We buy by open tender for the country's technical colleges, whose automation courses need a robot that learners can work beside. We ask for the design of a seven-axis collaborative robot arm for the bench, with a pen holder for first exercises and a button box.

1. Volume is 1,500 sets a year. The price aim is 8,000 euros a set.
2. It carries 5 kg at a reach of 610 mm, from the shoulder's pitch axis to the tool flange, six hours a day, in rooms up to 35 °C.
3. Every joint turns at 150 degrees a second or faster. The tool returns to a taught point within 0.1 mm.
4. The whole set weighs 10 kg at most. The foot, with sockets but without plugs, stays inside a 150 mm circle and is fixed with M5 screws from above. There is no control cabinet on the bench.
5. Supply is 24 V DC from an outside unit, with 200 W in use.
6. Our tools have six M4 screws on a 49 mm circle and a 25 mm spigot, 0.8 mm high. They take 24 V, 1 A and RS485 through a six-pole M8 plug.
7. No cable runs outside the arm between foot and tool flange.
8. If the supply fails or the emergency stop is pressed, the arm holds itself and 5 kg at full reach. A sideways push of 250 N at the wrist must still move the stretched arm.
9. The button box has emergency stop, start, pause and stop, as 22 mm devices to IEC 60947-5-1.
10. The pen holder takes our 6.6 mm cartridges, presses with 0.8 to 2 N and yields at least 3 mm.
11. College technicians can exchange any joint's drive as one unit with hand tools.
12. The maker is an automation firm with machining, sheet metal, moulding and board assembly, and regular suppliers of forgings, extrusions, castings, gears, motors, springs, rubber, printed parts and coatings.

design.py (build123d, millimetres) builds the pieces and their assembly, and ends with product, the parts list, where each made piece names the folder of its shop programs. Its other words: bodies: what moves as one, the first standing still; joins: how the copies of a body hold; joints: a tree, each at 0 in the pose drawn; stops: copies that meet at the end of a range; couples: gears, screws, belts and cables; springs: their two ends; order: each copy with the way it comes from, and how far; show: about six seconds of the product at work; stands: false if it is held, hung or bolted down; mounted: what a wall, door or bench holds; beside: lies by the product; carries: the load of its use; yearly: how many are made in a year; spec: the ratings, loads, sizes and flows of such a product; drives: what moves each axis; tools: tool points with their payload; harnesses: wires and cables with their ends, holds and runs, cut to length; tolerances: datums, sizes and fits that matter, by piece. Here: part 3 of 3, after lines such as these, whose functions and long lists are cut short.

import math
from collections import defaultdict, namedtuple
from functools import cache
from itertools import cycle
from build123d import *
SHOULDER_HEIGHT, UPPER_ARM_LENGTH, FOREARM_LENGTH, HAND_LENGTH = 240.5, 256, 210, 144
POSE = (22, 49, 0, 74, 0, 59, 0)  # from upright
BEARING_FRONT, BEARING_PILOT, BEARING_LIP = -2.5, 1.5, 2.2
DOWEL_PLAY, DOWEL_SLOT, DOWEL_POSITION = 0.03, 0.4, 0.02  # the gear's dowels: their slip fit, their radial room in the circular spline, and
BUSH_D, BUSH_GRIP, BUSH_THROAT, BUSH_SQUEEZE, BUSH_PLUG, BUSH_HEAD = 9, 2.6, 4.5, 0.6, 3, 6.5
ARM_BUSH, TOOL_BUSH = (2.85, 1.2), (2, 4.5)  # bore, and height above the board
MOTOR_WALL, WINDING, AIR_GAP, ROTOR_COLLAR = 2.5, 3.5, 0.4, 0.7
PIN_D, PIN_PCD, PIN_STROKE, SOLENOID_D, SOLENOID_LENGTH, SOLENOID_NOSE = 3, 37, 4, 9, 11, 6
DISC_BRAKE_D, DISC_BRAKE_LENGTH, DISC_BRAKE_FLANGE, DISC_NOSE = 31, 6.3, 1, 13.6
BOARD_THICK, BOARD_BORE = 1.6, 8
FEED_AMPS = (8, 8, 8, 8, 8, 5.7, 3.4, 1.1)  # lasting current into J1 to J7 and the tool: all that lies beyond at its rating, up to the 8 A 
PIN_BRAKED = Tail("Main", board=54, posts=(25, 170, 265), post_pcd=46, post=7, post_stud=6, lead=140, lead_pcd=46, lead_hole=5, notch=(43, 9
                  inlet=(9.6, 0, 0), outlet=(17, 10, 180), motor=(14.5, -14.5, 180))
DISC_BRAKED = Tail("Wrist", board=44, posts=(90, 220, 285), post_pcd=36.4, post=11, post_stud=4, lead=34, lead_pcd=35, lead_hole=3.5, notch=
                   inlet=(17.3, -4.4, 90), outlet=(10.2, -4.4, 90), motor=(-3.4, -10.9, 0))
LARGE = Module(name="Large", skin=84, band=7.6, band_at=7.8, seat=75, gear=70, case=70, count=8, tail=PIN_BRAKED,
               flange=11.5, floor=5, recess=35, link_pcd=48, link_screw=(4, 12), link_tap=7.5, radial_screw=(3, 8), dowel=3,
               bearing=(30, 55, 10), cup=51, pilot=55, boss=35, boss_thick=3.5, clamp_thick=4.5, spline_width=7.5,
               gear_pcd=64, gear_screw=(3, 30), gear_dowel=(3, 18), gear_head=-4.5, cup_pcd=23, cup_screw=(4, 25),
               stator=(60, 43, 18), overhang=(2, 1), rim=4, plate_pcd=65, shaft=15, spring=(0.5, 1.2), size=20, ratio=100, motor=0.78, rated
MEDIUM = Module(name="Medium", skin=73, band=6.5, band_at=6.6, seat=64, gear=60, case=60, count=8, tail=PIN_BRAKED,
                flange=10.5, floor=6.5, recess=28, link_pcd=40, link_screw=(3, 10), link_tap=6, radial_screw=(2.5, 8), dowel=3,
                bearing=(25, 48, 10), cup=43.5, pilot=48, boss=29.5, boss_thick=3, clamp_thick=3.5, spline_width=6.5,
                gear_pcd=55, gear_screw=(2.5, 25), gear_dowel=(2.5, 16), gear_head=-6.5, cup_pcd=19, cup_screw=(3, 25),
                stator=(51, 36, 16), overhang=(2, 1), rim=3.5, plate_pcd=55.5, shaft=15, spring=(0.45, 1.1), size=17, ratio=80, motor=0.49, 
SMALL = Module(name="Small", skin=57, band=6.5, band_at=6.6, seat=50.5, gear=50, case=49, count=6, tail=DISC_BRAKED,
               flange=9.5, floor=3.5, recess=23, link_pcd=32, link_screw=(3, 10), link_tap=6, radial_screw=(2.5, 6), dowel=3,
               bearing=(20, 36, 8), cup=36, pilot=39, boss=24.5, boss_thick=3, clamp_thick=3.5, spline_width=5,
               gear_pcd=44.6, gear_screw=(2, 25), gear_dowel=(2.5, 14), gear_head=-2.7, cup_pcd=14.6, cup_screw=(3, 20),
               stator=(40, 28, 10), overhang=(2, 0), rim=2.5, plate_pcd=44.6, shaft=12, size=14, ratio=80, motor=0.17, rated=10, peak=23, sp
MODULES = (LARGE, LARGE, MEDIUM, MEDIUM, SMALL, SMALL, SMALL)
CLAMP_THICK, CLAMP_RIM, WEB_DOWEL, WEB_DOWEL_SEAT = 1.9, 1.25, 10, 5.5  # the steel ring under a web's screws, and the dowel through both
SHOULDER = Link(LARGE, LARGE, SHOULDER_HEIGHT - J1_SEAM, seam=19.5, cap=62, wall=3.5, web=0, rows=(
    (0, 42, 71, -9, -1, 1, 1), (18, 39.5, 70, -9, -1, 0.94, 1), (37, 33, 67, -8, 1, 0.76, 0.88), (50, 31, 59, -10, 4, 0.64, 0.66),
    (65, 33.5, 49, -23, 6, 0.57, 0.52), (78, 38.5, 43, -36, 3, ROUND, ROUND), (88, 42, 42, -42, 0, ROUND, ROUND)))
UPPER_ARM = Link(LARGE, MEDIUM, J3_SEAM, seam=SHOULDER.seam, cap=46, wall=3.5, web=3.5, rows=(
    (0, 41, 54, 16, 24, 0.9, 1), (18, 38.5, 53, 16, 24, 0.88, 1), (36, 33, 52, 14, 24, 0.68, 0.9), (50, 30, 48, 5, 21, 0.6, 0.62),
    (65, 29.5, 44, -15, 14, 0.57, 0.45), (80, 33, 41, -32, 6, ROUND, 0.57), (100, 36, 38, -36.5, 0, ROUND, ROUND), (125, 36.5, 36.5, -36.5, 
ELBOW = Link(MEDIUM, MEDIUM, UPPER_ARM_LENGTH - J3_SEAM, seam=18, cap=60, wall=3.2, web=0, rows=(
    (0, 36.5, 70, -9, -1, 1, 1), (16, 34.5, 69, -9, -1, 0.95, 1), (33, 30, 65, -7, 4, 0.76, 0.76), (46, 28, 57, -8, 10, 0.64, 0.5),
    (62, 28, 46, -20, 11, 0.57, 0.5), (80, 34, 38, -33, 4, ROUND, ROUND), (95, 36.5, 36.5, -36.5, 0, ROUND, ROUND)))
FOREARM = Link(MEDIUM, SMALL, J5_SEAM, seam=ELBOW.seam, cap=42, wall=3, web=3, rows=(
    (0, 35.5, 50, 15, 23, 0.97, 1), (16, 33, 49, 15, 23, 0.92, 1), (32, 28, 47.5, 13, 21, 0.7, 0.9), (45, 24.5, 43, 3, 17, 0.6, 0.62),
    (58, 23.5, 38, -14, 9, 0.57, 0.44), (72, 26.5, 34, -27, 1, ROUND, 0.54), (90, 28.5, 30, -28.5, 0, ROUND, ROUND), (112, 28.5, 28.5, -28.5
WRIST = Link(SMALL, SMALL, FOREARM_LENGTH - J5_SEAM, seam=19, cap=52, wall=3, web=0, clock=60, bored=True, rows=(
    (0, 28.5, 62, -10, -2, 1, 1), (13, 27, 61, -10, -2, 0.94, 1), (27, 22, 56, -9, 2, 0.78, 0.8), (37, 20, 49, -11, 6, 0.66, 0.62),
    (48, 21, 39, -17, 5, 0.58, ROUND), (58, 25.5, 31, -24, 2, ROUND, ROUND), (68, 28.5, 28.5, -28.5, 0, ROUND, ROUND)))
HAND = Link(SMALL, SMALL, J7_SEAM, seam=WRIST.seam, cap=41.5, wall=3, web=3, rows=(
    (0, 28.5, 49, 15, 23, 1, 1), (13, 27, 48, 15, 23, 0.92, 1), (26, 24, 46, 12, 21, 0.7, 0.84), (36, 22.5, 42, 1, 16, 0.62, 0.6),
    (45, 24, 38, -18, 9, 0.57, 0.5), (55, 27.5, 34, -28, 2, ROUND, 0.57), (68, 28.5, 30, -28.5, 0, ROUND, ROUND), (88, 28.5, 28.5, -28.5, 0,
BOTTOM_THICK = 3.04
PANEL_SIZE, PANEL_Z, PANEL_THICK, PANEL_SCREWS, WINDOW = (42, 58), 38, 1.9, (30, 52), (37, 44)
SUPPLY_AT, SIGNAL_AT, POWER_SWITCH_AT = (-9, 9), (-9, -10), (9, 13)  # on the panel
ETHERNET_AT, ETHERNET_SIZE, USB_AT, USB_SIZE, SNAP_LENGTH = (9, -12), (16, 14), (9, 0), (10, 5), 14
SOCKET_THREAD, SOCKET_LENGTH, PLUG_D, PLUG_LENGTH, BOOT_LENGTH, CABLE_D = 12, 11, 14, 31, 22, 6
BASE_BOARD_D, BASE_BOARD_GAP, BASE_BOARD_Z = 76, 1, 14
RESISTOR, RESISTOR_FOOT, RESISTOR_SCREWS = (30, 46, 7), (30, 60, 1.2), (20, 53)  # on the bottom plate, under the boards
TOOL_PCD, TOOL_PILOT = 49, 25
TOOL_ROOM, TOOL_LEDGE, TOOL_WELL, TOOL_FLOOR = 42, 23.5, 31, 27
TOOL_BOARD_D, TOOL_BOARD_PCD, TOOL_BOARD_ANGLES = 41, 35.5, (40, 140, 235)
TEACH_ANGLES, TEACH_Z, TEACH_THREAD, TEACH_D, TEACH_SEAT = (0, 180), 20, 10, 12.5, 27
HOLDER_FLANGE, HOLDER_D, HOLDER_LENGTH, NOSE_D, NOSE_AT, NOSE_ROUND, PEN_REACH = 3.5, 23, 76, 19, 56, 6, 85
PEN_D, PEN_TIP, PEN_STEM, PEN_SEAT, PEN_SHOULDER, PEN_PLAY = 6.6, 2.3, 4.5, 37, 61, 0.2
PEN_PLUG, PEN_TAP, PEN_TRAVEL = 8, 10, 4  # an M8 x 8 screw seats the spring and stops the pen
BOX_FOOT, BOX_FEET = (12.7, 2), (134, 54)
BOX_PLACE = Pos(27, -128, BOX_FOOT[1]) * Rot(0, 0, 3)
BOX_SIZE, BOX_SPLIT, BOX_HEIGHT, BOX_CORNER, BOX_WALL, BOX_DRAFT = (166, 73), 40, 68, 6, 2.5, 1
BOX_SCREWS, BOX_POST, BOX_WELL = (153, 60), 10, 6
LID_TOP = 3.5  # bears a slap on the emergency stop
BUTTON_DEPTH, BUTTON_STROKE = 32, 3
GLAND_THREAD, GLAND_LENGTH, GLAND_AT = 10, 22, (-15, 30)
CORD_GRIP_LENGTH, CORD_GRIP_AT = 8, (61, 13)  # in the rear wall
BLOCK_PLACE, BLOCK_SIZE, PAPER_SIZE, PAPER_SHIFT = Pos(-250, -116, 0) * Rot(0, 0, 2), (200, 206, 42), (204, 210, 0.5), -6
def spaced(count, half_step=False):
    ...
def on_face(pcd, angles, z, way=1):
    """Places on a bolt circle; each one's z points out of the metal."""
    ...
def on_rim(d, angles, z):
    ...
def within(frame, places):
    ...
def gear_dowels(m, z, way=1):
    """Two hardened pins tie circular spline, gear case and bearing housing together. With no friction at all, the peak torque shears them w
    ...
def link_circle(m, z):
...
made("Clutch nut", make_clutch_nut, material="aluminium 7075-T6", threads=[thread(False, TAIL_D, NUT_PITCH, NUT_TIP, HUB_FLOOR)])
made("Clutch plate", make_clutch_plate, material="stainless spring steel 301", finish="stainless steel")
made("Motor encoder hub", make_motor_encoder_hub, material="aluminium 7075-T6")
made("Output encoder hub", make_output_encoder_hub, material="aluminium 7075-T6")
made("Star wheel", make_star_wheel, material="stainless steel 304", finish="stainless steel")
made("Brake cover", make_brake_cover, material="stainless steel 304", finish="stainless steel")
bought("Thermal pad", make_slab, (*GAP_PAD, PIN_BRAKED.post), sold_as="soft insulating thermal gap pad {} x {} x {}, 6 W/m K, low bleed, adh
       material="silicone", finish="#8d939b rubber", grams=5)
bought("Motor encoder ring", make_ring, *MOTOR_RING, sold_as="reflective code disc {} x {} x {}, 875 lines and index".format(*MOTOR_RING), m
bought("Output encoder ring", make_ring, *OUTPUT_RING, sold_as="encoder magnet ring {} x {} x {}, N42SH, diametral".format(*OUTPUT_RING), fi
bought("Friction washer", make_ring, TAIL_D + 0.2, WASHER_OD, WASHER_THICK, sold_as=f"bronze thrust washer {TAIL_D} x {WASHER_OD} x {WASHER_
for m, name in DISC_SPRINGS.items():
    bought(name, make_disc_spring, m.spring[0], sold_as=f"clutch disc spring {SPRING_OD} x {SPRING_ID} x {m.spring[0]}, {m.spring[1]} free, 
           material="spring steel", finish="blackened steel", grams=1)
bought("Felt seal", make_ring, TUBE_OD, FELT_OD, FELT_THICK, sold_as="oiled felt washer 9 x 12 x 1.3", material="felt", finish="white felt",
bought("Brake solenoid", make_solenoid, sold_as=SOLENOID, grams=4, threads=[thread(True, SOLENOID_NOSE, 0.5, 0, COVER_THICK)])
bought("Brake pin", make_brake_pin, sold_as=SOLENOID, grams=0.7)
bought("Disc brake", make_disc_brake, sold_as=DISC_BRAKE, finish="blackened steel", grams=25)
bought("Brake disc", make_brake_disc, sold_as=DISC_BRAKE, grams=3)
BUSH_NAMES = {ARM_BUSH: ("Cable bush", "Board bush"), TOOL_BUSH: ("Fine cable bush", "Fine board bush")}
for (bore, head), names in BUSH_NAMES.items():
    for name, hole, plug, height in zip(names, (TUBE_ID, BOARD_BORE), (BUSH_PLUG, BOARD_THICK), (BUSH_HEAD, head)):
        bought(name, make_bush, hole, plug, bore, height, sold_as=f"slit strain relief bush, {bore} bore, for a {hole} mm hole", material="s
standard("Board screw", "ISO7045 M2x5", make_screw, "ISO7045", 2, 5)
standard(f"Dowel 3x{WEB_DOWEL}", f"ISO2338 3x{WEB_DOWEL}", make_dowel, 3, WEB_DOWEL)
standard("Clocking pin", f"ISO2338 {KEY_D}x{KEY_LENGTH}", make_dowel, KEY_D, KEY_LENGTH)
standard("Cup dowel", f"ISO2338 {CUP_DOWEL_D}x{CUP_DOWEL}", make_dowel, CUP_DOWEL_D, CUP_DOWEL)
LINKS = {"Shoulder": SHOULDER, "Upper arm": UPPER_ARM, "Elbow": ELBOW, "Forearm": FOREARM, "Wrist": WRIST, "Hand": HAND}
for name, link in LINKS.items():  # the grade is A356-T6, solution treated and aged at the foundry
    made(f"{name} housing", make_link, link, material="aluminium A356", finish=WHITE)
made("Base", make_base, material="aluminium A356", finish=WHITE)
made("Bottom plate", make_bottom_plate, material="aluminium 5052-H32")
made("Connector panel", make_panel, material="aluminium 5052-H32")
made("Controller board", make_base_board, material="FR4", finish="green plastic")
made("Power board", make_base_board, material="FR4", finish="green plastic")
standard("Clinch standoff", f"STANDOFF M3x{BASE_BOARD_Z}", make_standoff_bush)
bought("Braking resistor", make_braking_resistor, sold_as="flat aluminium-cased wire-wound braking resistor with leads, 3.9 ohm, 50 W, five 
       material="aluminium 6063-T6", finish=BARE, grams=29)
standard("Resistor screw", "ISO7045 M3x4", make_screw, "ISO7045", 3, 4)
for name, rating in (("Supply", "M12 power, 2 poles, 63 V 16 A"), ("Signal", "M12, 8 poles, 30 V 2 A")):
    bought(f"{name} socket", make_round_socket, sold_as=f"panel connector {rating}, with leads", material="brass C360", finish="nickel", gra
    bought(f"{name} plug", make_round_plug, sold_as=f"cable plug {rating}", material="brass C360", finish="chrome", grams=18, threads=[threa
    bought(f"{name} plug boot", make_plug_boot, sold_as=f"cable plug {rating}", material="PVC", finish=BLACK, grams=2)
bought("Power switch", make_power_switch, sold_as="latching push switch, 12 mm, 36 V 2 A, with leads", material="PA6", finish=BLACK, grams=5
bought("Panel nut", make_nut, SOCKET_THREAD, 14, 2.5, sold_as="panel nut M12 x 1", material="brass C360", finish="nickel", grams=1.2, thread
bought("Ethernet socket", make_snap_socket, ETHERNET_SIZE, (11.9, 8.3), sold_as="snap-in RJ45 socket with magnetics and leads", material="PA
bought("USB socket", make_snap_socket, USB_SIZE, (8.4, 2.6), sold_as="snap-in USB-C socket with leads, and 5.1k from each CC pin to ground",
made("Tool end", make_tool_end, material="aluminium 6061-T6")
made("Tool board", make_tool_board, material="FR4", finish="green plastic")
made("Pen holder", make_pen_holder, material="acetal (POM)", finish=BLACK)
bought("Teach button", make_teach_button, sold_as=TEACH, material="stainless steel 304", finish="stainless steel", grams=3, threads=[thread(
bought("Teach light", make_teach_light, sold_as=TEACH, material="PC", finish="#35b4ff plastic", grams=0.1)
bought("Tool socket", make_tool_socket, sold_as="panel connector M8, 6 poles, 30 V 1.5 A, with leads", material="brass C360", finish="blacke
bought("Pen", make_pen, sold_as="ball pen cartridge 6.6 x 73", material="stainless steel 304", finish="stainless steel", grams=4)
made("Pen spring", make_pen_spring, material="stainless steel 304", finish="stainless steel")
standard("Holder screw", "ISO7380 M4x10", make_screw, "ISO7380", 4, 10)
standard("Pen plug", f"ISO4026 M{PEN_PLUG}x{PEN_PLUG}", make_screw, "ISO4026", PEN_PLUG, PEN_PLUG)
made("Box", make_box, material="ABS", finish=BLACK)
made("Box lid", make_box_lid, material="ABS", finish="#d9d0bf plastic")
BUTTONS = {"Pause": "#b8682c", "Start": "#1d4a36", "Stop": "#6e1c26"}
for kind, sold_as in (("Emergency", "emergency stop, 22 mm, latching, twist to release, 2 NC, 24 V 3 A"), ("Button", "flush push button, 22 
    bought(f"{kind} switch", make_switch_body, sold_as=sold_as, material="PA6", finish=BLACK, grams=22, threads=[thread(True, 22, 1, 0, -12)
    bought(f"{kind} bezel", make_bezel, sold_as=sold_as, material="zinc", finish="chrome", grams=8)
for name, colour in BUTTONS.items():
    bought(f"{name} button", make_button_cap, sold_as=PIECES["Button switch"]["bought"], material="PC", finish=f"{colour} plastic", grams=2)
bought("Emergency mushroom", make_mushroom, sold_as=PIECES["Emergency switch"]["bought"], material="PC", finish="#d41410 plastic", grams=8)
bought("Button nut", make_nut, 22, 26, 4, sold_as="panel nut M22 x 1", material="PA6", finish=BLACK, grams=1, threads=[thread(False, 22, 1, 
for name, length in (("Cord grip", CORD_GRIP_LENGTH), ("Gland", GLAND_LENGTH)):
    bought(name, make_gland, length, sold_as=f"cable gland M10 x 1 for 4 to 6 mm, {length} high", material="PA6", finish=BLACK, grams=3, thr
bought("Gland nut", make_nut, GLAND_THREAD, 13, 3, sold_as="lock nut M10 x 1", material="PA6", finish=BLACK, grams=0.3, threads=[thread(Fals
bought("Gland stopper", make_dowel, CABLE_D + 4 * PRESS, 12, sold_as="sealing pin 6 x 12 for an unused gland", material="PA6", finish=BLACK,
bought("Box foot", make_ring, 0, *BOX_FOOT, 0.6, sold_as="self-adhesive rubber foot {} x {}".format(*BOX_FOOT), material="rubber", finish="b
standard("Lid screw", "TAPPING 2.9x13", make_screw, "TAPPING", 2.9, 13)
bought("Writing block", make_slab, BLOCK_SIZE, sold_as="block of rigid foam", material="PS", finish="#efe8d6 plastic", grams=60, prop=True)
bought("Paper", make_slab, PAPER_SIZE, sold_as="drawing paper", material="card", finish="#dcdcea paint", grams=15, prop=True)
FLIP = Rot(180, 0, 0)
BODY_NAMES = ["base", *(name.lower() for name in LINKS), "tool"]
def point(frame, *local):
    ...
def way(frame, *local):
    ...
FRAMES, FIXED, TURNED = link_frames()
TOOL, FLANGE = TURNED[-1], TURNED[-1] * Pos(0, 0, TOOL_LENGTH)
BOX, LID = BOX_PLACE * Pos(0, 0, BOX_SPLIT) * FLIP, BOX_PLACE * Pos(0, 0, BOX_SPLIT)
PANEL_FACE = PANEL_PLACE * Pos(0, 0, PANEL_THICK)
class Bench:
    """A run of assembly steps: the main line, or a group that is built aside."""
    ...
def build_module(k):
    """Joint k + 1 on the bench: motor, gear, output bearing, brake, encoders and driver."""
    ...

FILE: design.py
def grip_lead(bench, k, flange, board):
    """Once the lead is through the hollow shaft, a bush at each end holds it: the wires twist between the two, clear of the tube and of their plugs."""
    m, sizes = MODULES[k], ARM_BUSH if k < 6 else TOOL_BUSH
    places = FIXED[k] * Pos(0, 0, m.floor), FIXED[k] * Pos(0, 0, m.board - BOARD_THICK) * FLIP
    for end, piece, body, place, seat, head in zip(("front", "rear"), BUSH_NAMES[sizes], (BODY_NAMES[k + 1], BODY_NAMES[k]), places, (flange, board), (BUSH_HEAD, sizes[1])):
        bush = bench.put(piece, body, place, join=(seat, "press"))
        HOLDS[k][end] = {"by": bush, "at": point(place, 0, 0, head - BUSH_GRIP / 2), "along": way(FIXED[k], 0, 0, 1), "after": bush}


def slide(name, on, place, side, stroke, pair):
    """The moving part of a bought switch or solenoid."""
    # The unit's own spring returns it: a button comes up, a brake pin falls between the star wheel's teeth. The mushroom latches, and is twisted free
    JOINTS.append({"name": name, "type": "slide", "on": on, "moves": name, "at": point(place), "axis": way(place, 0, 0, side), "range": [0, stroke], "holds_by": pair})
    STOPS.extend({"joint": name, "at": end, "between": pair} for end in (0, stroke))


def build_base():
    panel = Bench("panel")
    plate = panel.put("Connector panel", "base", PANEL_PLACE)
    for piece, at in (("Supply socket", SUPPLY_AT), ("Signal socket", SIGNAL_AT), ("Power switch", POWER_SWITCH_AT)):
        panel.put(piece, "base", PANEL_FACE * Pos(*at))
        panel.put("Panel nut", "base", PANEL_PLACE * Pos(*at), -1)
    for piece, at in (("Ethernet socket", ETHERNET_AT), ("USB socket", USB_AT)):
        panel.put(piece, "base", PANEL_FACE * Pos(*at), join=(plate, "snap"))
    LINE.step(panel.close(), PANEL_PLACE, 1, 40)
    LINE.put_all(cap_screw(2.5, 6), "base", within(PANEL_FACE, corners(PANEL_SCREWS)))
    bottom = Bench("bottom")
    plate = bottom.put("Bottom plate", "base", Location())
    JOINS.extend([post, plate, "press"] for post in bottom.put_all("Clinch standoff", "base", board_posts(), -1))  # self-clinching, the sheet flows into a groove under each head
    bottom.put("Braking resistor", "base", Pos(0, 0, BOTTOM_THICK))  # on heat paste
    bottom.put_all("Resistor screw", "base", corners(RESISTOR_SCREWS, BOTTOM_THICK + RESISTOR_FOOT[2]))
    bottom.put("Controller board", "base", Pos(0, 0, BASE_BOARD_Z))
    bottom.put("Power board", "base", Pos(0, 0, BASE_BOARD_Z) * Rot(0, 0, 180))
    last = bottom.put_all(cap_screw(3, 6), "base", within(Pos(0, 0, BASE_BOARD_Z + BOARD_THICK), board_posts()))[-1]
    LINE.step(bottom.close(), Location(), -1, 50)
    LINE.put_all(sunk_screw(3, 8), "base", bottom_plate_holes()[0].places)
    return last


def build_tool_end():
    end = Bench("tool end")
    end.put("Tool end", "tool", TOOL)
    end.put("Tool board", "tool", TOOL * Pos(0, 0, TOOL_LEDGE) * FLIP)
    end.put_all("Board screw", "tool", within(TOOL, on_face(TOOL_BOARD_PCD, TOOL_BOARD_ANGLES, TOOL_LEDGE - BOARD_THICK, -1)))
    for place in within(TOOL, teach_places()):
        end.step([end.place("Teach button", "tool", place), end.place("Teach light", "tool", place * Pos(0, 0, 1.5))], place, 1, 20)
    end.put("Tool socket", "tool", TOOL * tool_socket_place())
    return end.close()


def build_arm():
    """Outward from the base: a module, its screws and band, then the link that it drives."""
    def screws_and_band(bench, m, body, frame, side, pitch_joint=False):
        bench.put_each(sunk_screw(*m.radial_screw), body, within(frame, radial_screws(m, side, pitch_joint)))
        bench.put(f"{m.name} band", body, frame * Pos(0, 0, side * m.band_at), 0, in_place="opened")  # a closed ring, stretched over the link into its groove

    for k, m in enumerate(MODULES):
        case, output = BODY_NAMES[k:k + 2]
        BUILT.append(build_module(k))
        group = BUILT[k].group
        if k == 6:  # the tool end goes on while J7's board can be reached
            tip = Bench("J7 with tool end")
            tip.step(group, TOOL, 1, 0)
            tip.step(build_tool_end(), TOOL, 1, 50)
            screws_and_band(tip, m, output, TOOL, 1)
            group = tip.close()
        LINE.step(group, FIXED[k], 1, 100)
        screws_and_band(LINE, m, case, FIXED[k] * Rot(0, 0, -list(LINKS.values())[k - 1].clock), -1, k % 2)
        if k and k % 2 == 0:  # a roll module brings the lead that runs through the pitch module before it
            grip_lead(LINE, k - 1, BUILT[k - 1].flange, BUILT[k - 1].board)
        if k == 6:
            break
        LINE.step([LINE.place(f"{list(LINKS)[k]} housing", output, FRAMES[k])], TURNED[k], 1, 50)
        if k % 2:
            web = TURNED[k] * Pos(0, 0, m.flange + list(LINKS.values())[k].web)
            LINE.put(f"{m.name} clamp ring", output, web, travel=40)
            LINE.put_all(cap_screw(*m.link_screw), output, within(web, link_circle(m, CLAMP_THICK)))
        else:
            screws_and_band(LINE, m, output, TURNED[k], 1)
    for (name, link), frame in zip(LINKS.items(), FRAMES):
        LINE.put(f"{link.pitch.name} cap", name.lower(), frame * cap_place(link), travel=20, join=(f"{name} housing-1", "snap"))


def build_pen():
    tool = Bench("pen holder")
    holder = tool.put("Pen holder", "tool", FLANGE)
    pen = tool.put("Pen", "pen", FLANGE, -1, 100)
    tool.put("Pen spring", "tool", FLANGE * Pos(0, 0, PEN_PLUG), -1)
    plug = tool.put("Pen plug", "tool", FLANGE * FLIP, travel=20)
    LINE.step(tool.close(), FLANGE, 1, 20)
    LINE.put_all("Holder screw", "tool", within(FLANGE, pen_holder_holes()[0].places))
    JOINTS.append({"name": "pen", "type": "slide", "on": "tool", "moves": "pen", "at": point(FLANGE, 0, 0, PEN_SHOULDER), "axis": way(FLANGE, 0, 0, -1), "range": [0, PEN_TRAVEL]})
    STOPS.extend([{"joint": "pen", "at": 0, "between": [pen, holder]}, {"joint": "pen", "at": PEN_TRAVEL, "between": [pen, plug]}])

def build_box():
    box = LINE.put("Box", "base", BOX, -1, 10)
    JOINS.extend([foot, box, "glue"] for foot in LINE.put_all("Box foot", "base", within(BOX_PLACE, corners(BOX_FEET)), -1, 10))
    for piece, place in zip(("Cord grip", "Gland"), within(BOX, gland_places())):
        gland = LINE.put(piece, "base", place, travel=20)
        LINE.put("Gland nut", "base", place * Pos(0, 0, -BOX_WALL), -1, 20)
    LINE.put("Gland stopper", "base", place * Pos(0, 0, GLAND_LENGTH - 12), travel=20, join=(gland, "press"))  # gripped by the gland's seal as its dome is tightened
    lid = Bench("lid")
    lid.put("Box lid", "base", LID)
    for name, place in zip(("Emergency", *BUTTONS), within(LID, button_places())):
        kind, knob = ("Button", f"{name} button") if name in BUTTONS else (name, "Emergency mushroom")
        body, _, cap = lid.put_unit(((f"{kind} switch", "base"), (f"{kind} bezel", "base"), (knob, knob.lower())), place)
        lid.put("Button nut", "base", place * Pos(0, 0, -LID_TOP), -1, 50)
        slide(knob.lower(), "base", place, -1, BUTTON_STROKE, [cap, body])
    LINE.step(lid.close(), LID, 1, 50)
    LINE.put_all("Lid screw", "base", within(LID, corners(BOX_SCREWS, 5)))
    for name, at in (("Supply", SUPPLY_AT), ("Signal", SIGNAL_AT)):
        LINE.put_unit(((f"{name} plug", "base"), (f"{name} plug boot", "base")), PANEL_FACE * Pos(*at), travel=20)


Built = namedtuple("Built", "group flange board stator brake last")
JOINTS, STOPS, COUPLES, DRIVES, BUILT, HOLDS, LINE = [], [], [], [], [], defaultdict(dict), Bench()
LINE.put("Base", "base", Location())
build_arm()
build_pen()
BOARDS_FIXED = build_base()
build_box()
LINE.put("Writing block", "base", BLOCK_PLACE, travel=10)
LINE.put("Paper", "base", BLOCK_PLACE * Pos(PAPER_SHIFT, 0, BLOCK_SIZE[2]), travel=10, join=("Writing block-1", "rests"))


def dowel_tolerances(m, side):
    """Gear case and bearing housing: the dowel holes are placed from the face where the two meet, and from the output bearing's seat."""
    level = m.split + side * BEARING_PILOT / 2
    return {"general": "ISO 2768-mK", "datums": [[m.bearing_od / 2 + 1, 0, m.split], [0, 0, level]],
            "features": [{"at": point(place), "size": "H7", "position": DOWEL_POSITION} for place in gear_dowels(m, level)]}


TOLERANCES = {f"{m.name} {piece}": dowel_tolerances(m, side) for m in (LARGE, MEDIUM, SMALL) for piece, side in (("gear case", -1), ("bearing housing", 1))}

# ================================================================ wiring
POWER_NETS, SIGNAL_NETS, BRAKE_NETS, DUMP_NETS = ["+24V", "GND"], ["SAFE_A", "CANH", "CANL", "SAFE_B"], ["SAFE_A", "BRAKE"], ["DUMP_FEED", "DUMP"]
SWITCH_NETS, CUT_OUT_NETS = ["ON", "COOL"], ["COOL", "GND"]
BOX_NETS = ["STOP_A", "RETURN_A", "STOP_B", "RETURN_B", "PAUSE", "START", "STOP", "GND"]
LINK_NETS = ["+5V", "GND", "CANH", "CANL", "PAUSE", "START", "STOP", "RAIL", *(f"{line}_{channel}" for line in ("TEST", "LOOP", "SEEN") for channel in "AB")]
ETHERNET_NETS, USB_NETS = ["TXP", "TXN", "RDP", "RDN", "TAP", "GND"], ["VBUS", "USB_N", "USB_P", "GND"]
TOOL_BUS_NETS = ["TOOL_FEED", "TOOL_FEED", "GND", "GND", "CANH", "CANL"]
TOOL_NETS = ["TOOL_24V", "GND", "RS485_A", "RS485_B", "IO_1", "IO_2"]


def teach_nets(k):
    return [f"KEY_{k + 1}", "GND", f"LIGHT_{k + 1}"]


# Rails. 24 V from an outside safety-low-voltage supply, 10 A time-lag fuse: supply socket -> power board. The power switch ramps it up; from it a converter gives 5 V, 1 A for the controller board.
# Above 31 V a chopper puts the braking resistor across it ("Resistor"): 246 W, against 190 W that J2 and J4 give back together.
# The resistor has a 3 A time-lag fuse, which a shorted chopper blows with 6.2 A; its thermal switch ("Cut-out") lies in series with the power switch, and turns the whole rail off.
# Arm rail, 24 V, 8 A time-lag fuse, on AWG20 and 8 A contacts throughout: from the power board to J1 ("Arm feed"), and on through each hollow shaft to the next driver ("Jn bus").
# With it run the CAN FD pair and two safety lines, 24 V behind a 1 A fuse. SAFE_A frees the gate drivers' inputs and feeds the brake coils; SAFE_B wakes the gate drivers and closes the coils' return.
# Each contact of the emergency stop has one line. The controller sees it open and brakes the arm; 0.2 s later the line drops, with no processor's help, whatever the motors feed back.
# Either line alone takes the torque off all drives and lets the brakes fall in. Both stay off until Start is pressed and let go. Encoders, processors and the tool keep their supply.
# Each driver makes its own 5 V and 3.3 V, carries both encoder chips, and has a three-phase bridge with a shunt in each leg ("Jn motor") and a brake output ("Jn brake").
# The controller keeps J7's turn in a ferroelectric memory, and the brake holds it while the arm is off.
# J7's driver feeds the tool board through a 1.5 A fuse and two AWG30 a pole. The tool board reads the teach buttons and gives 24 V, 1 A to the tool socket.
# The box's buttons reach the controller by "Box lead", "Signal" and "Board link".
HARNESSES = []
SUPPLY_AMPS = 8.3
COLOURS = ("white", "brown", "green", "yellow", "grey", "pink", "blue", "red")  # DIN 47100
BOX_CORES = ["STOP_A", "RETURN_A", "STOP_B", "RETURN_B", "PAUSE", "START", "STOP", "COMMON"]
# For each link: the free lengths from the hollow shaft before it to the lead's fork, and on to its power and signal plug; then the way to the fork.
BUS_WAYS = {SHOULDER: (78, 16, 33, [(0, 3, 80), (0, 22, 60), (0, 46, 47), (0, 54, 40)]),
            UPPER_ARM: (73, 20, 34, [(0, 38, 2), (0, 43, 12), (0, 42, 33), (0, 38, 52), (0, 36, 62)]),
            ELBOW: (80, 16, 33, [(0, 3, 86), (0, 20, 62), (0, 42, 47), (0, 50, 40)]),
            FOREARM: (60, 33, 33, [(0, 34, 2), (0, 39, 11), (0, 38, 28), (0, 31, 42), (0, 25, 49)]),
            WRIST: (52, 26, 38, [(0, 3, 59), (0, 17, 45), (0, 34, 37)]),
            HAND: (42, 37, 40, [(0, 34, 2), (0, 39, 10), (0, 38, 22), (0, 33, 32)])}
# Free lengths: motor lead, brake lead, then the bus from its power and signal plug to the board's bush.
LEADS = {PIN_BRAKED: (28, 12, 20, 27), DISC_BRAKED: (25, 18, 32, 18)}
TOOL_BUS, TOOL_LEAD = (20, 50), 20
NANO_FIT_AMPS = 8  # its rating with AWG20 in a housing of two poles


def socket_on(board, ref, **more):
    return {"board": board, "ref": ref, **more}


def board_top(k):
    return FIXED[k] * Pos(0, 0, MODULES[k].board - BOARD_THICK) * FLIP


def driver_socket(k, ref, socket, **more):
    return socket_on(BUILT[k].board, ref, out=way(board_top(k) * socket_place(socket), 1, 0, 0), **more)


def inlets(k, **more):
    return {"power in": driver_socket(k, "J1", MODULES[k].tail.inlet, amps=NANO_FIT_AMPS, **more), "signal in": socket_on(BUILT[k].board, "J5", **more)}


def fork_at(frame, before, at):
    return {"at": point(frame, *at), "along": way(frame, *(Vector(at) - Vector(before)).normalized())}


def end_on(copy, by, place, **more):
    """Wires that leave a bought part along the place's z."""
    return {"on": copy, "by": by, "at": point(place), "out": way(place, 0, 0, 1), "row": way(place, 0, 1, 0), **more}


def in_a_ring(place, count, pcd):
    return {str(k + 1): point(place * pin) for k, pin in enumerate(on_face(pcd, spaced(count), 0))}


def lead(name, after, start, via, end, wires, cover=None, **more):
    """A harness of two ends, wired pin for pin."""
    run = ["a", *via, "b"]
    HARNESSES.append({"name": name, "after": after, "ends": {"a": start, "b": end}, "runs": [{"via": run, "cover": cover} if cover else run],
                      "wires": [[net, f"a.{k}", f"b.{k}", *rest] for k, (net, *rest) in enumerate(wires, 1)], **more})


def signal_wires(nets, size="AWG28", supply=0.1):
    """The first two carry the supply, if there is one."""
    return [(net, f"{size} {colour} PTFE", supply if pin < 2 else 0.1) for pin, (net, colour) in enumerate(zip(nets, cycle(COLOURS)))]


def bus_lead(name, k, after, ends, holds, runs):
    """Into joint k + 1. The signal plug passes the hollow shaft whole; the two power contacts are clipped into their housing after threading."""
    wires = [[net, f"power out.{pin}", f"power in.{pin}", f"AWG20 {colour} PTFE flex", FEED_AMPS[k]] for pin, (net, colour) in enumerate(zip(POWER_NETS, ("red", "black")), 1)]
    wires += [[net, f"signal out.{pin}", f"signal in.{pin}", f"AWG28 {colour} PTFE flex", 0.8 if pin == 1 else 0.05] for pin, (net, colour) in enumerate(zip(SIGNAL_NETS, ("white", "yellow", "green", "blue")), 1)]
    HARNESSES.append({"name": name, "after": after, "ends": ends, "holds": holds, "runs": runs, "wires": wires})


def wire_joint(k):
    m, built, fixed, top, axis = MODULES[k], BUILT[k], FIXED[k], board_top(k), f"J{k + 1}"
    motor, brake, power_out, signal_out = LEADS[m.tail]
    winding, sleeve = (fixed * on_face(m.lead_pcd, [m.tail.lead], z, -1)[0] for z in (m.stack_rear - WINDING, m.post_foot - 2))
    size, amps = {LARGE: ("AWG18", 9), MEDIUM: ("AWG20", 5.7), SMALL: ("AWG24", 2.2)}[m]
    lead(f"{axis} motor", built.last, end_on(built.stator, "lead", winding, pins=in_a_ring(winding, 3, 2 if m is LARGE else 1.6)), [motor, point(sleeve)], driver_socket(k, "J3", m.tail.motor, fitted_in_place=True),
         [(phase, f"{size} {colour} PTFE", amps) for phase, colour in zip("UVW", ("red", "yellow", "blue"))])
    coil = on_face(PIN_PCD, [m.tail.brake], m.post_foot - SOLENOID_LENGTH, -1) if m.tail is PIN_BRAKED else on_rim(DISC_BRAKE_D, [m.tail.brake], m.plate_rear - 4)
    lead(f"{axis} brake", built.last, end_on(built.brake, "lead", fixed * coil[0], pitch=1), [brake], socket_on(built.board, "J4"), signal_wires(BRAKE_NETS, supply=0.13))

    in_shaft = math.ceil(math.dist(HOLDS[k]["rear"]["at"], HOLDS[k]["front"]["at"]) + 0.05)
    if k == 6:
        loop = [point(TOOL, *p) for p in ((-3, 2, 14), (-12, 5, 13), (-11, 13, 12), (-4, 12, 11.5))]
        lead(f"{axis} bus", built.last, socket_on(built.board, "J2", fitted_in_place=True), [TOOL_BUS[0], "rear", in_shaft, "front", TOOL_BUS[1], *loop], socket_on("Tool board-1", "J1"),
             [(net, f"AWG30 {colour} PTFE flex", 0.05 if "CAN" in net else FEED_AMPS[-1] / 2) for net, colour in zip(TOOL_BUS_NETS, ("red", "red", "black", "black", "yellow", "green"))], holds=HOLDS[k])
        return
    # A roll module's plugs go in on the bench; a pitch module's are reached under its cap.
    later = {"after": BUILT[k + 1].group[0] if k < 5 else "@J7 with tool end"}
    here, there = (later, {}) if k % 2 else ({}, later)
    ends = {"power out": driver_socket(k, "J2", m.tail.outlet, amps=NANO_FIT_AMPS, fitted_in_place=True, **here), "signal out": socket_on(built.board, "J6", **here), **inlets(k + 1, **there)}
    trunk, power_in, signal_in, points = BUS_WAYS[list(LINKS.values())[k]]
    runs = [["power out", power_out, point(top, 0, 5, 6), "rear"], ["signal out", signal_out, point(top, 0, 4, 6), "rear"],
            ["rear", in_shaft, "front", trunk, *(point(FRAMES[k], *p) for p in points[:-1]), "fork"], ["fork", power_in, "power in"], ["fork", signal_in, "signal in"]]
    bus_lead(f"{axis} bus", k + 1, BUILT[k + k % 2].last, ends, {**HOLDS[k], "fork": fork_at(FRAMES[k], *points[-2:])}, runs)


def wire_base():
    """The leads are long enough to be plugged in before the bottom plate goes on."""
    def behind(at, depth=SOCKET_LENGTH):
        return PANEL_FACE * Pos(*at, -depth) * FLIP

    def resistor_leads(y, pitch):
        return end_on("Braking resistor-1", "lead", Pos(-RESISTOR[0] / 2, y, BOTTOM_THICK + RESISTOR[2] / 2) * Rot(0, -90, 0), pitch=pitch)

    power, controller = "Power board-1", "Controller board-1"
    lead("Supply", "@panel", end_on("Supply socket-1", "lead", behind(SUPPLY_AT), pitch=3), [90, (25, -9, 50), (5, -16, 52), (4, -28, 47), (18, -24, 42)], socket_on(power, "J1"),
         [("VIN", "AWG18 red PTFE", SUPPLY_AMPS), ("GND", "AWG18 black PTFE", SUPPLY_AMPS)])
    lead("Signal", "@panel", end_on("Signal socket-1", "lead", behind(SIGNAL_AT), pins=in_a_ring(behind(SIGNAL_AT), 8, 5.5)), [85, (30, -4, 31), (15, -1, 40), (0, -4, 44), (-6, -13, 34)],
         socket_on(power, "J3", keyed="red housing and socket"), signal_wires([core if core == net else f"{core}>{net}" for core, net in zip(BOX_CORES, BOX_NETS)]))
    lead("Switch", "@panel", end_on("Power switch-1", "lead", behind(POWER_SWITCH_AT), pitch=3), [100, (25, 16, 53), (14, 8, 50), (26, -4, 41), (31, -20, 36)], socket_on(power, "J4"), signal_wires(SWITCH_NETS))
    lead("Ethernet", "@panel", end_on("Ethernet socket-1", "lead", behind(ETHERNET_AT, SNAP_LENGTH), pitch=1), [95, (25, 10, 30), (5, 12, 44), (-15, 12, 40)], socket_on(controller, "J2"),
         signal_wires(ETHERNET_NETS), "twisted")
    lead("USB", "@panel", end_on("USB socket-1", "lead", behind(USB_AT, SNAP_LENGTH), pitch=1), [88, (22, 17, 43), (0, 22, 50), (-6, 28, 40), (8, 28, 30)], socket_on(controller, "J3"), signal_wires(USB_NETS), "twisted")
    bus_lead("Arm feed", 0, "@panel", {"power out": socket_on(power, "J2"), "signal out": socket_on(power, "J6"), **inlets(0)}, {"fork": {"at": [-26, 4, 50], "along": [1, 0, 0]}},
             [["power in", 30, (-37, 1, 56), "fork"], ["signal in", 35, (-32, 12, 57), "fork"], ["fork", 65, (-12, -2, 50), (-15, -16, 49), "power out"], ["fork", 70, (-18, -4, 47), (-28, -16, 44), "signal out"]])
    lead("Resistor", BOARDS_FIXED, resistor_leads(-15, 3),
         [90, (-34, -15, 7), (-41, -13, 16), (-37, -8, 38), (-24, -6, 44)], socket_on(power, "J7"), [(net, "AWG20 white PTFE", 3) for net in DUMP_NETS])
    lead("Cut-out", BOARDS_FIXED, resistor_leads(-21, 1.5), [80, (-30, -21, 7), (-38, -18, 16), (-34, -19, 32), (-24, -23, 34)], socket_on(power, "J8"), signal_wires(CUT_OUT_NETS))
    lead("Board link", BOARDS_FIXED, socket_on(power, "J5"), [72, (-12, -16, 30), (-12, 16, 30)], socket_on(controller, "J1"), signal_wires(LINK_NETS, "AWG26", 0.6))


def wire_tool_end():
    inner = Pos(0, 0, TOOL_ROOM / 2 - TEACH_SEAT) * FLIP
    for k, place in enumerate(within(TOOL, teach_places())):
        lead(f"Teach button {k + 1}", "Tool socket-1", end_on(f"Teach button-{k + 1}", "lead", place * inner, pitch=1), [TOOL_LEAD], socket_on("Tool board-1", f"J{k + 2}"), signal_wires(teach_nets(k), "AWG30"))
    lead("Tool socket", "Tool socket-1", end_on("Tool socket-1", "lead", TOOL * tool_socket_place() * inner, pitch=1), [TOOL_LEAD], socket_on("Tool board-1", "J4", fitted_in_place=True), signal_wires(TOOL_NETS, supply=1))


def wire_outside():
    def plug(name, by, at):
        return end_on(f"{name} socket-1", by, PANEL_FACE * Pos(*at, PLUG_LENGTH + BOOT_LENGTH), drawn=f"{name} plug boot-1")

    HARNESSES.append({"name": "Supply lead", "ends": {"plug": plug("Supply", "M12 power 2", SUPPLY_AT), "unit": {"by": "open", "at": [140, -72, 3.2], "out": [0, 1, 0]}},
                      "runs": [["plug", 105, (133, -9, 38), (146, -22, 16), (142, -48, 4), "unit"]],
                      "cables": [{"kind": "2x1.0 black cable", "d": CABLE_D, "from": "plug", "to": "unit", "cores": [["VIN", "1", "1", "brown", SUPPLY_AMPS], ["GND", "2", "2", "blue", SUPPLY_AMPS]]}]})
    gland = BOX * gland_places()[0]
    ends = {"plug": {**plug("Signal", "M12 8", SIGNAL_AT), "after": "Signal plug-1"}, "strip": {"by": "strip", "at": point(gland, 0, 0, -12), "along": way(gland, 0, 0, -1)}}
    runs = [["plug", 120, (126, -19, 25), (125, -41, 16), (98, -55, 11), "gland", 16, "strip", 70, "fork"]]
    fork = BOX_PLACE * Pos(0, 12, CORD_GRIP_AT[1])
    for k, (name, place) in enumerate(zip(("emergency", *BUTTONS), button_places())):
        ends[name] = end_on(f"Button switch-{k}" if k else "Emergency switch-1", "solder", LID * place * Pos(0, 0, -BUTTON_DEPTH) * FLIP, pitch=4)
        runs.append(["fork", 110 + 10 * (k == 3), point(fork, -25, -10, 0), point(fork, place.position.X / 2 - 10, -36, 0), name])
    wires = [[net, f"strip.{k + 1}", f"emergency.{k + 1}"] for k, net in enumerate(BOX_CORES[:4])] + [[name.upper(), f"strip.{k + 5}", f"{name}.1"] for k, name in enumerate(BUTTONS)]
    wires += [["COMMON", a, b] for a, b in (("strip.8", "Stop.2"), ("Stop.2", "Start.2"), ("Start.2", "Pause.2"))]
    HARNESSES.append({"name": "Box lead", "after": "Gland stopper-1", "ends": ends, "runs": runs,
                      "holds": {"gland": {"by": "Cord grip-1", "at": point(gland, 0, 0, CORD_GRIP_LENGTH / 2), "along": way(gland, 0, 0, -1)}, "fork": {"at": point(fork), "along": way(fork, -1, 0, 0)}},
                      "cables": [{"kind": "8x0.25 black cable", "d": CABLE_D, "from": "plug", "to": "strip",
                                  "cores": [[net, str(k + 1), str(k + 1), COLOURS[k], 0.01] for k, net in enumerate(BOX_CORES)]}],
                      "wires": [[*wire, f"0.25 mm2 {COLOURS[BOX_CORES.index(wire[0])]}", 0.01] for wire in wires]})


for joint in range(len(MODULES)):
    wire_joint(joint)
wire_base()
wire_tool_end()
wire_outside()

# ================================================================ at work
def pen_at(x, y, lift=-1, swing=0, roll=0):
    """Joint values that hold the pen upright over this point of the paper, with the elbow swung about the line from shoulder to wrist."""
    reach = (BLOCK_PLACE * Pos(x, y, BLOCK_SIZE[2] + PAPER_SIZE[2] + lift + PEN_REACH + HAND_LENGTH - SHOULDER_HEIGHT)).position
    rise = math.degrees(math.acos((UPPER_ARM_LENGTH ** 2 + reach.length ** 2 - FOREARM_LENGTH ** 2) / (2 * UPPER_ARM_LENGTH * reach.length)))
    upper = (reach.normalized() * UPPER_ARM_LENGTH).rotate(Axis((0, 0, 0), reach.cross(Vector(0, 0, 1))), rise).rotate(Axis((0, 0, 0), reach), swing)
    frame, angles = Location(), []
    for limb in (upper, reach - upper, Vector(0, 0, -1)):
        local = (frame.inverse() * Pos(limb.normalized())).position
        angles += [math.degrees(math.atan2(-local.Y, -local.X)), math.degrees(math.acos(local.Z))]
        frame *= Rot(0, 0, angles[-2]) * Rot(0, -angles[-1], 0)
    return {f"J{k + 1}": round(angle - POSE[k], 2) for k, angle in enumerate([*angles, roll])} | {"pen": max(-lift, 0)}


STAR = [(55 * math.cos(math.radians(144 * k)), 55 * math.sin(math.radians(144 * k))) for k in range(6)]
STROKES = [(a[0] + (b[0] - a[0]) * t / 8, a[1] + (b[1] - a[1]) * t / 8) for a, b in zip(STAR, STAR[1:]) for t in range(1, 9)]
SHOW = [{"move": {"start button": BUTTON_STROKE}, "seconds": 0.2},
        {"move": {**pen_at(*STAR[0], lift=30), "start button": 0}, "seconds": 0.5},
        {"move": pen_at(*STAR[0], lift=0), "seconds": 0.3},
        *({"move": pen_at(*stroke), "seconds": 0.05, "steady": True} for stroke in [STAR[0], *STROKES]),
        *({"move": pen_at(*STAR[0], lift), "seconds": 0.1} for lift in (0, 25)),
        {"move": pen_at(0, 0, lift=60, swing=40, roll=-130), "seconds": 0.9},
        {"move": pen_at(-40, 60, lift=90, swing=-40, roll=230), "seconds": 1.7},
        {"move": {f"J{k + 1}": 0 for k in range(7)}, "seconds": 1.1}]

if __name__ == "__main__":
    def copies(name):
        piece = SHAPES[name]()
        return [place * piece for place in PLACES[name]]

    assembly = Compound(children=[
        *copies("Base"),  # Base
        *copies("Large motor shaft"),  # Large motor shaft
        *copies("Large rotor"),  # Large rotor
        *copies("Large motor housing"),  # Large motor housing
        *copies("Shaft seal 15"),  # Shaft seal 15
        *copies("Bearing 6702 inner ring"),  # Bearing 6702 inner ring
        *copies("Bearing 6702 outer ring"),  # Bearing 6702 outer ring
        *copies("Large stator"),  # Large stator
        *copies("Bearing shim 21"),  # Bearing shim 21
        *copies("Large rear plate"),  # Large rear plate
        *copies("Cap screw M2x10"),  # Cap screw M2x10
        *copies("Large wave generator"),  # Large wave generator
        *copies("Clutch plate"),  # Clutch plate
        *copies("Friction washer"),  # Friction washer
        *copies("Star wheel"),  # Star wheel
        *copies("Disc spring"),  # Disc spring
        *copies("Clutch nut"),  # Clutch nut
        *copies("Large O-ring"),  # Large O-ring
        *copies("Large circular spline"),  # Large circular spline
        *copies("Felt seal"),  # Felt seal
        *copies("Large output shaft"),  # Large output shaft
        *copies("Cup dowel"),  # Cup dowel
        *copies("Large flexspline"),  # Large flexspline
        *copies("Large gear case"),  # Large gear case
        *copies("Large gear dowel"),  # Large gear dowel
        *copies("Large output bearing inner ring"),  # Large output bearing inner ring
        *copies("Large output bearing outer ring"),  # Large output bearing outer ring
        *copies("Large outer ring shim"),  # Large outer ring shim
        *copies("Large inner ring shim"),  # Large inner ring shim
        *copies("Large bearing housing"),  # Large bearing housing
        *copies("Cap screw M3x30"),  # Cap screw M3x30
        *copies("Large grip shim"),  # Large grip shim
        *copies("Large output flange"),  # Large output flange
        *copies("Cap screw M4x25"),  # Cap screw M4x25
        *copies("Clocking pin"),  # Clocking pin
        *copies("Cable bush"),  # Cable bush
        *copies("Board bush"),  # Board bush
        *copies("Brake cover"),  # Brake cover
        *copies("Brake solenoid"),  # Brake solenoid
        *copies("Brake pin"),  # Brake pin
        *copies("Lead sleeve 5"),  # Lead sleeve 5
        *copies("Standoff M2x7"),  # Standoff M2x7
        *copies("Motor encoder ring"),  # Motor encoder ring
        *copies("Output encoder hub"),  # Output encoder hub
        *copies("Output encoder ring"),  # Output encoder ring
        *copies("Thermal pad"),  # Thermal pad
        *copies("Main driver board"),  # Main driver board
        *copies("Board screw"),  # Board screw
        *copies("Countersunk screw M3x8"),  # Countersunk screw M3x8
        *copies("Large band"),  # Large band
        *copies("Shoulder housing"),  # Shoulder housing
        *copies("Dowel 3x10"),  # Dowel 3x10
        *copies("Upper arm housing"),  # Upper arm housing
        *copies("Large clamp ring"),  # Large clamp ring
        *copies("Cap screw M4x12"),  # Cap screw M4x12
        *copies("Medium motor shaft"),  # Medium motor shaft
        *copies("Medium rotor"),  # Medium rotor
        *copies("Medium motor housing"),  # Medium motor housing
        *copies("Medium stator"),  # Medium stator
        *copies("Medium rear plate"),  # Medium rear plate
        *copies("Medium wave generator"),  # Medium wave generator
        *copies("Medium disc spring"),  # Medium disc spring
        *copies("Medium O-ring"),  # Medium O-ring
        *copies("Medium circular spline"),  # Medium circular spline
        *copies("Medium output shaft"),  # Medium output shaft
        *copies("Medium flexspline"),  # Medium flexspline
        *copies("Medium gear case"),  # Medium gear case
        *copies("Medium gear dowel"),  # Medium gear dowel
        *copies("Medium output bearing inner ring"),  # Medium output bearing inner ring
        *copies("Medium output bearing outer ring"),  # Medium output bearing outer ring
        *copies("Medium outer ring shim"),  # Medium outer ring shim
        *copies("Medium inner ring shim"),  # Medium inner ring shim
        *copies("Medium bearing housing"),  # Medium bearing housing
        *copies("Cap screw M2.5x25"),  # Cap screw M2.5x25
        *copies("Medium grip shim"),  # Medium grip shim
        *copies("Medium output flange"),  # Medium output flange
        *copies("Cap screw M3x25"),  # Cap screw M3x25
        *copies("Cap screw M3x20"),  # Cap screw M3x20
        *copies("Countersunk screw M2.5x8"),  # Countersunk screw M2.5x8
        *copies("Medium band"),  # Medium band
        *copies("Elbow housing"),  # Elbow housing
        *copies("Forearm housing"),  # Forearm housing
        *copies("Medium clamp ring"),  # Medium clamp ring
        *copies("Cap screw M3x10"),  # Cap screw M3x10
        *copies("Small motor shaft"),  # Small motor shaft
        *copies("Small rotor"),  # Small rotor
        *copies("Small motor housing"),  # Small motor housing
        *copies("Shaft seal 12"),  # Shaft seal 12
        *copies("Bearing 6701 inner ring"),  # Bearing 6701 inner ring
        *copies("Bearing 6701 outer ring"),  # Bearing 6701 outer ring
        *copies("Small stator"),  # Small stator
        *copies("Bearing shim 18"),  # Bearing shim 18
        *copies("Small rear plate"),  # Small rear plate
        *copies("Cap screw M2x6"),  # Cap screw M2x6
        *copies("Small wave generator"),  # Small wave generator
        *copies("Small O-ring"),  # Small O-ring
        *copies("Small circular spline"),  # Small circular spline
        *copies("Small output shaft"),  # Small output shaft
        *copies("Small flexspline"),  # Small flexspline
        *copies("Small gear case"),  # Small gear case
        *copies("Small gear dowel"),  # Small gear dowel
        *copies("Small output bearing inner ring"),  # Small output bearing inner ring
        *copies("Small output bearing outer ring"),  # Small output bearing outer ring
        *copies("Small outer ring shim"),  # Small outer ring shim
        *copies("Small inner ring shim"),  # Small inner ring shim
        *copies("Small bearing housing"),  # Small bearing housing
        *copies("Cap screw M2x25"),  # Cap screw M2x25
        *copies("Small grip shim"),  # Small grip shim
        *copies("Small output flange"),  # Small output flange
        *copies("Disc brake"),  # Disc brake
        *copies("Brake disc"),  # Brake disc
        *copies("Motor encoder hub"),  # Motor encoder hub
        *copies("Lead sleeve 3.5"),  # Lead sleeve 3.5
        *copies("Standoff M2x11"),  # Standoff M2x11
        *copies("Wrist driver board"),  # Wrist driver board
        *copies("Countersunk screw M2.5x6"),  # Countersunk screw M2.5x6
        *copies("Small band"),  # Small band
        *copies("Wrist housing"),  # Wrist housing
        *copies("Hand housing"),  # Hand housing
        *copies("Small clamp ring"),  # Small clamp ring
        *copies("Hand driver board"),  # Hand driver board
        *copies("Fine cable bush"),  # Fine cable bush
        *copies("Fine board bush"),  # Fine board bush
        *copies("Tool end"),  # Tool end
        *copies("Tool board"),  # Tool board
        *copies("Teach button"),  # Teach button
        *copies("Teach light"),  # Teach light
        *copies("Tool socket"),  # Tool socket
        *copies("Large cap"),  # Large cap
        *copies("Medium cap"),  # Medium cap
        *copies("Small cap"),  # Small cap
        *copies("Pen holder"),  # Pen holder
        *copies("Holder screw"),  # Holder screw
        *copies("Pen"),  # Pen

        *copies("Pen spring"),  # Pen spring
        *copies("Pen plug"),  # Pen plug
        *copies("Connector panel"),  # Connector panel
        *copies("Supply socket"),  # Supply socket
        *copies("Panel nut"),  # Panel nut
        *copies("Signal socket"),  # Signal socket
        *copies("Power switch"),  # Power switch
        *copies("Ethernet socket"),  # Ethernet socket
        *copies("USB socket"),  # USB socket
        *copies("Cap screw M2.5x6"),  # Cap screw M2.5x6
        *copies("Bottom plate"),  # Bottom plate
        *copies("Clinch standoff"),  # Clinch standoff
        *copies("Braking resistor"),  # Braking resistor
        *copies("Resistor screw"),  # Resistor screw
        *copies("Controller board"),  # Controller board
        *copies("Power board"),  # Power board
        *copies("Cap screw M3x6"),  # Cap screw M3x6
        *copies("Box"),  # Box
        *copies("Box foot"),  # Box foot
        *copies("Cord grip"),  # Cord grip
        *copies("Gland nut"),  # Gland nut
        *copies("Gland"),  # Gland
        *copies("Gland stopper"),  # Gland stopper
        *copies("Box lid"),  # Box lid
        *copies("Emergency switch"),  # Emergency switch
        *copies("Emergency bezel"),  # Emergency bezel
        *copies("Emergency mushroom"),  # Emergency mushroom
        *copies("Button nut"),  # Button nut
        *copies("Button switch"),  # Button switch
        *copies("Button bezel"),  # Button bezel
        *copies("Pause button"),  # Pause button
        *copies("Start button"),  # Start button
        *copies("Stop button"),  # Stop button
        *copies("Lid screw"),  # Lid screw
        *copies("Supply plug"),  # Supply plug
        *copies("Supply plug boot"),  # Supply plug boot
        *copies("Signal plug"),  # Signal plug
        *copies("Signal plug boot"),  # Signal plug boot
        *copies("Writing block"),  # Writing block
        *copies("Paper"),  # Paper
    ])

product = {
    "name": "Seven-axis collaborative robot arm",
    "yearly": 1500,
    "pieces": PIECES,
    "bodies": dict(BODIES),
    "joins": JOINS,
    "joints": JOINTS,
    "stops": STOPS,
    "springs": [{"copy": "Pen spring-1", "from": ["tool", point(FLANGE, 0, 0, PEN_PLUG)], "to": ["pen", point(FLANGE, 0, 0, PEN_SEAT)]}],
    "couples": COUPLES,
    "drives": DRIVES,
    "tools": [{"on": "Tool end-1", "at": point(FLANGE), "payload_kg": 5}],
    "tolerances": TOLERANCES,
    "harnesses": HARNESSES,
    "order": ORDER,
    "show": SHOW,
    "carries": [{"on": ["Tool end-1"], "newtons": 49}],
    "stands": False,
    "mounted": ["Base-1", "Bottom plate-1"],  # by the user's six M5 screws, which are left out
    "beside": ["Box-1", "Writing block-1"],
    # 7.8 kg for the arm, and an estimated 0.55 kg for button box, leads and pen holder
    "spec": {"grams": 8350, "volts": 24, "watts": 200, "mates": [["Tool end-1", f"PCD {TOOL_PCD}"]]},
}
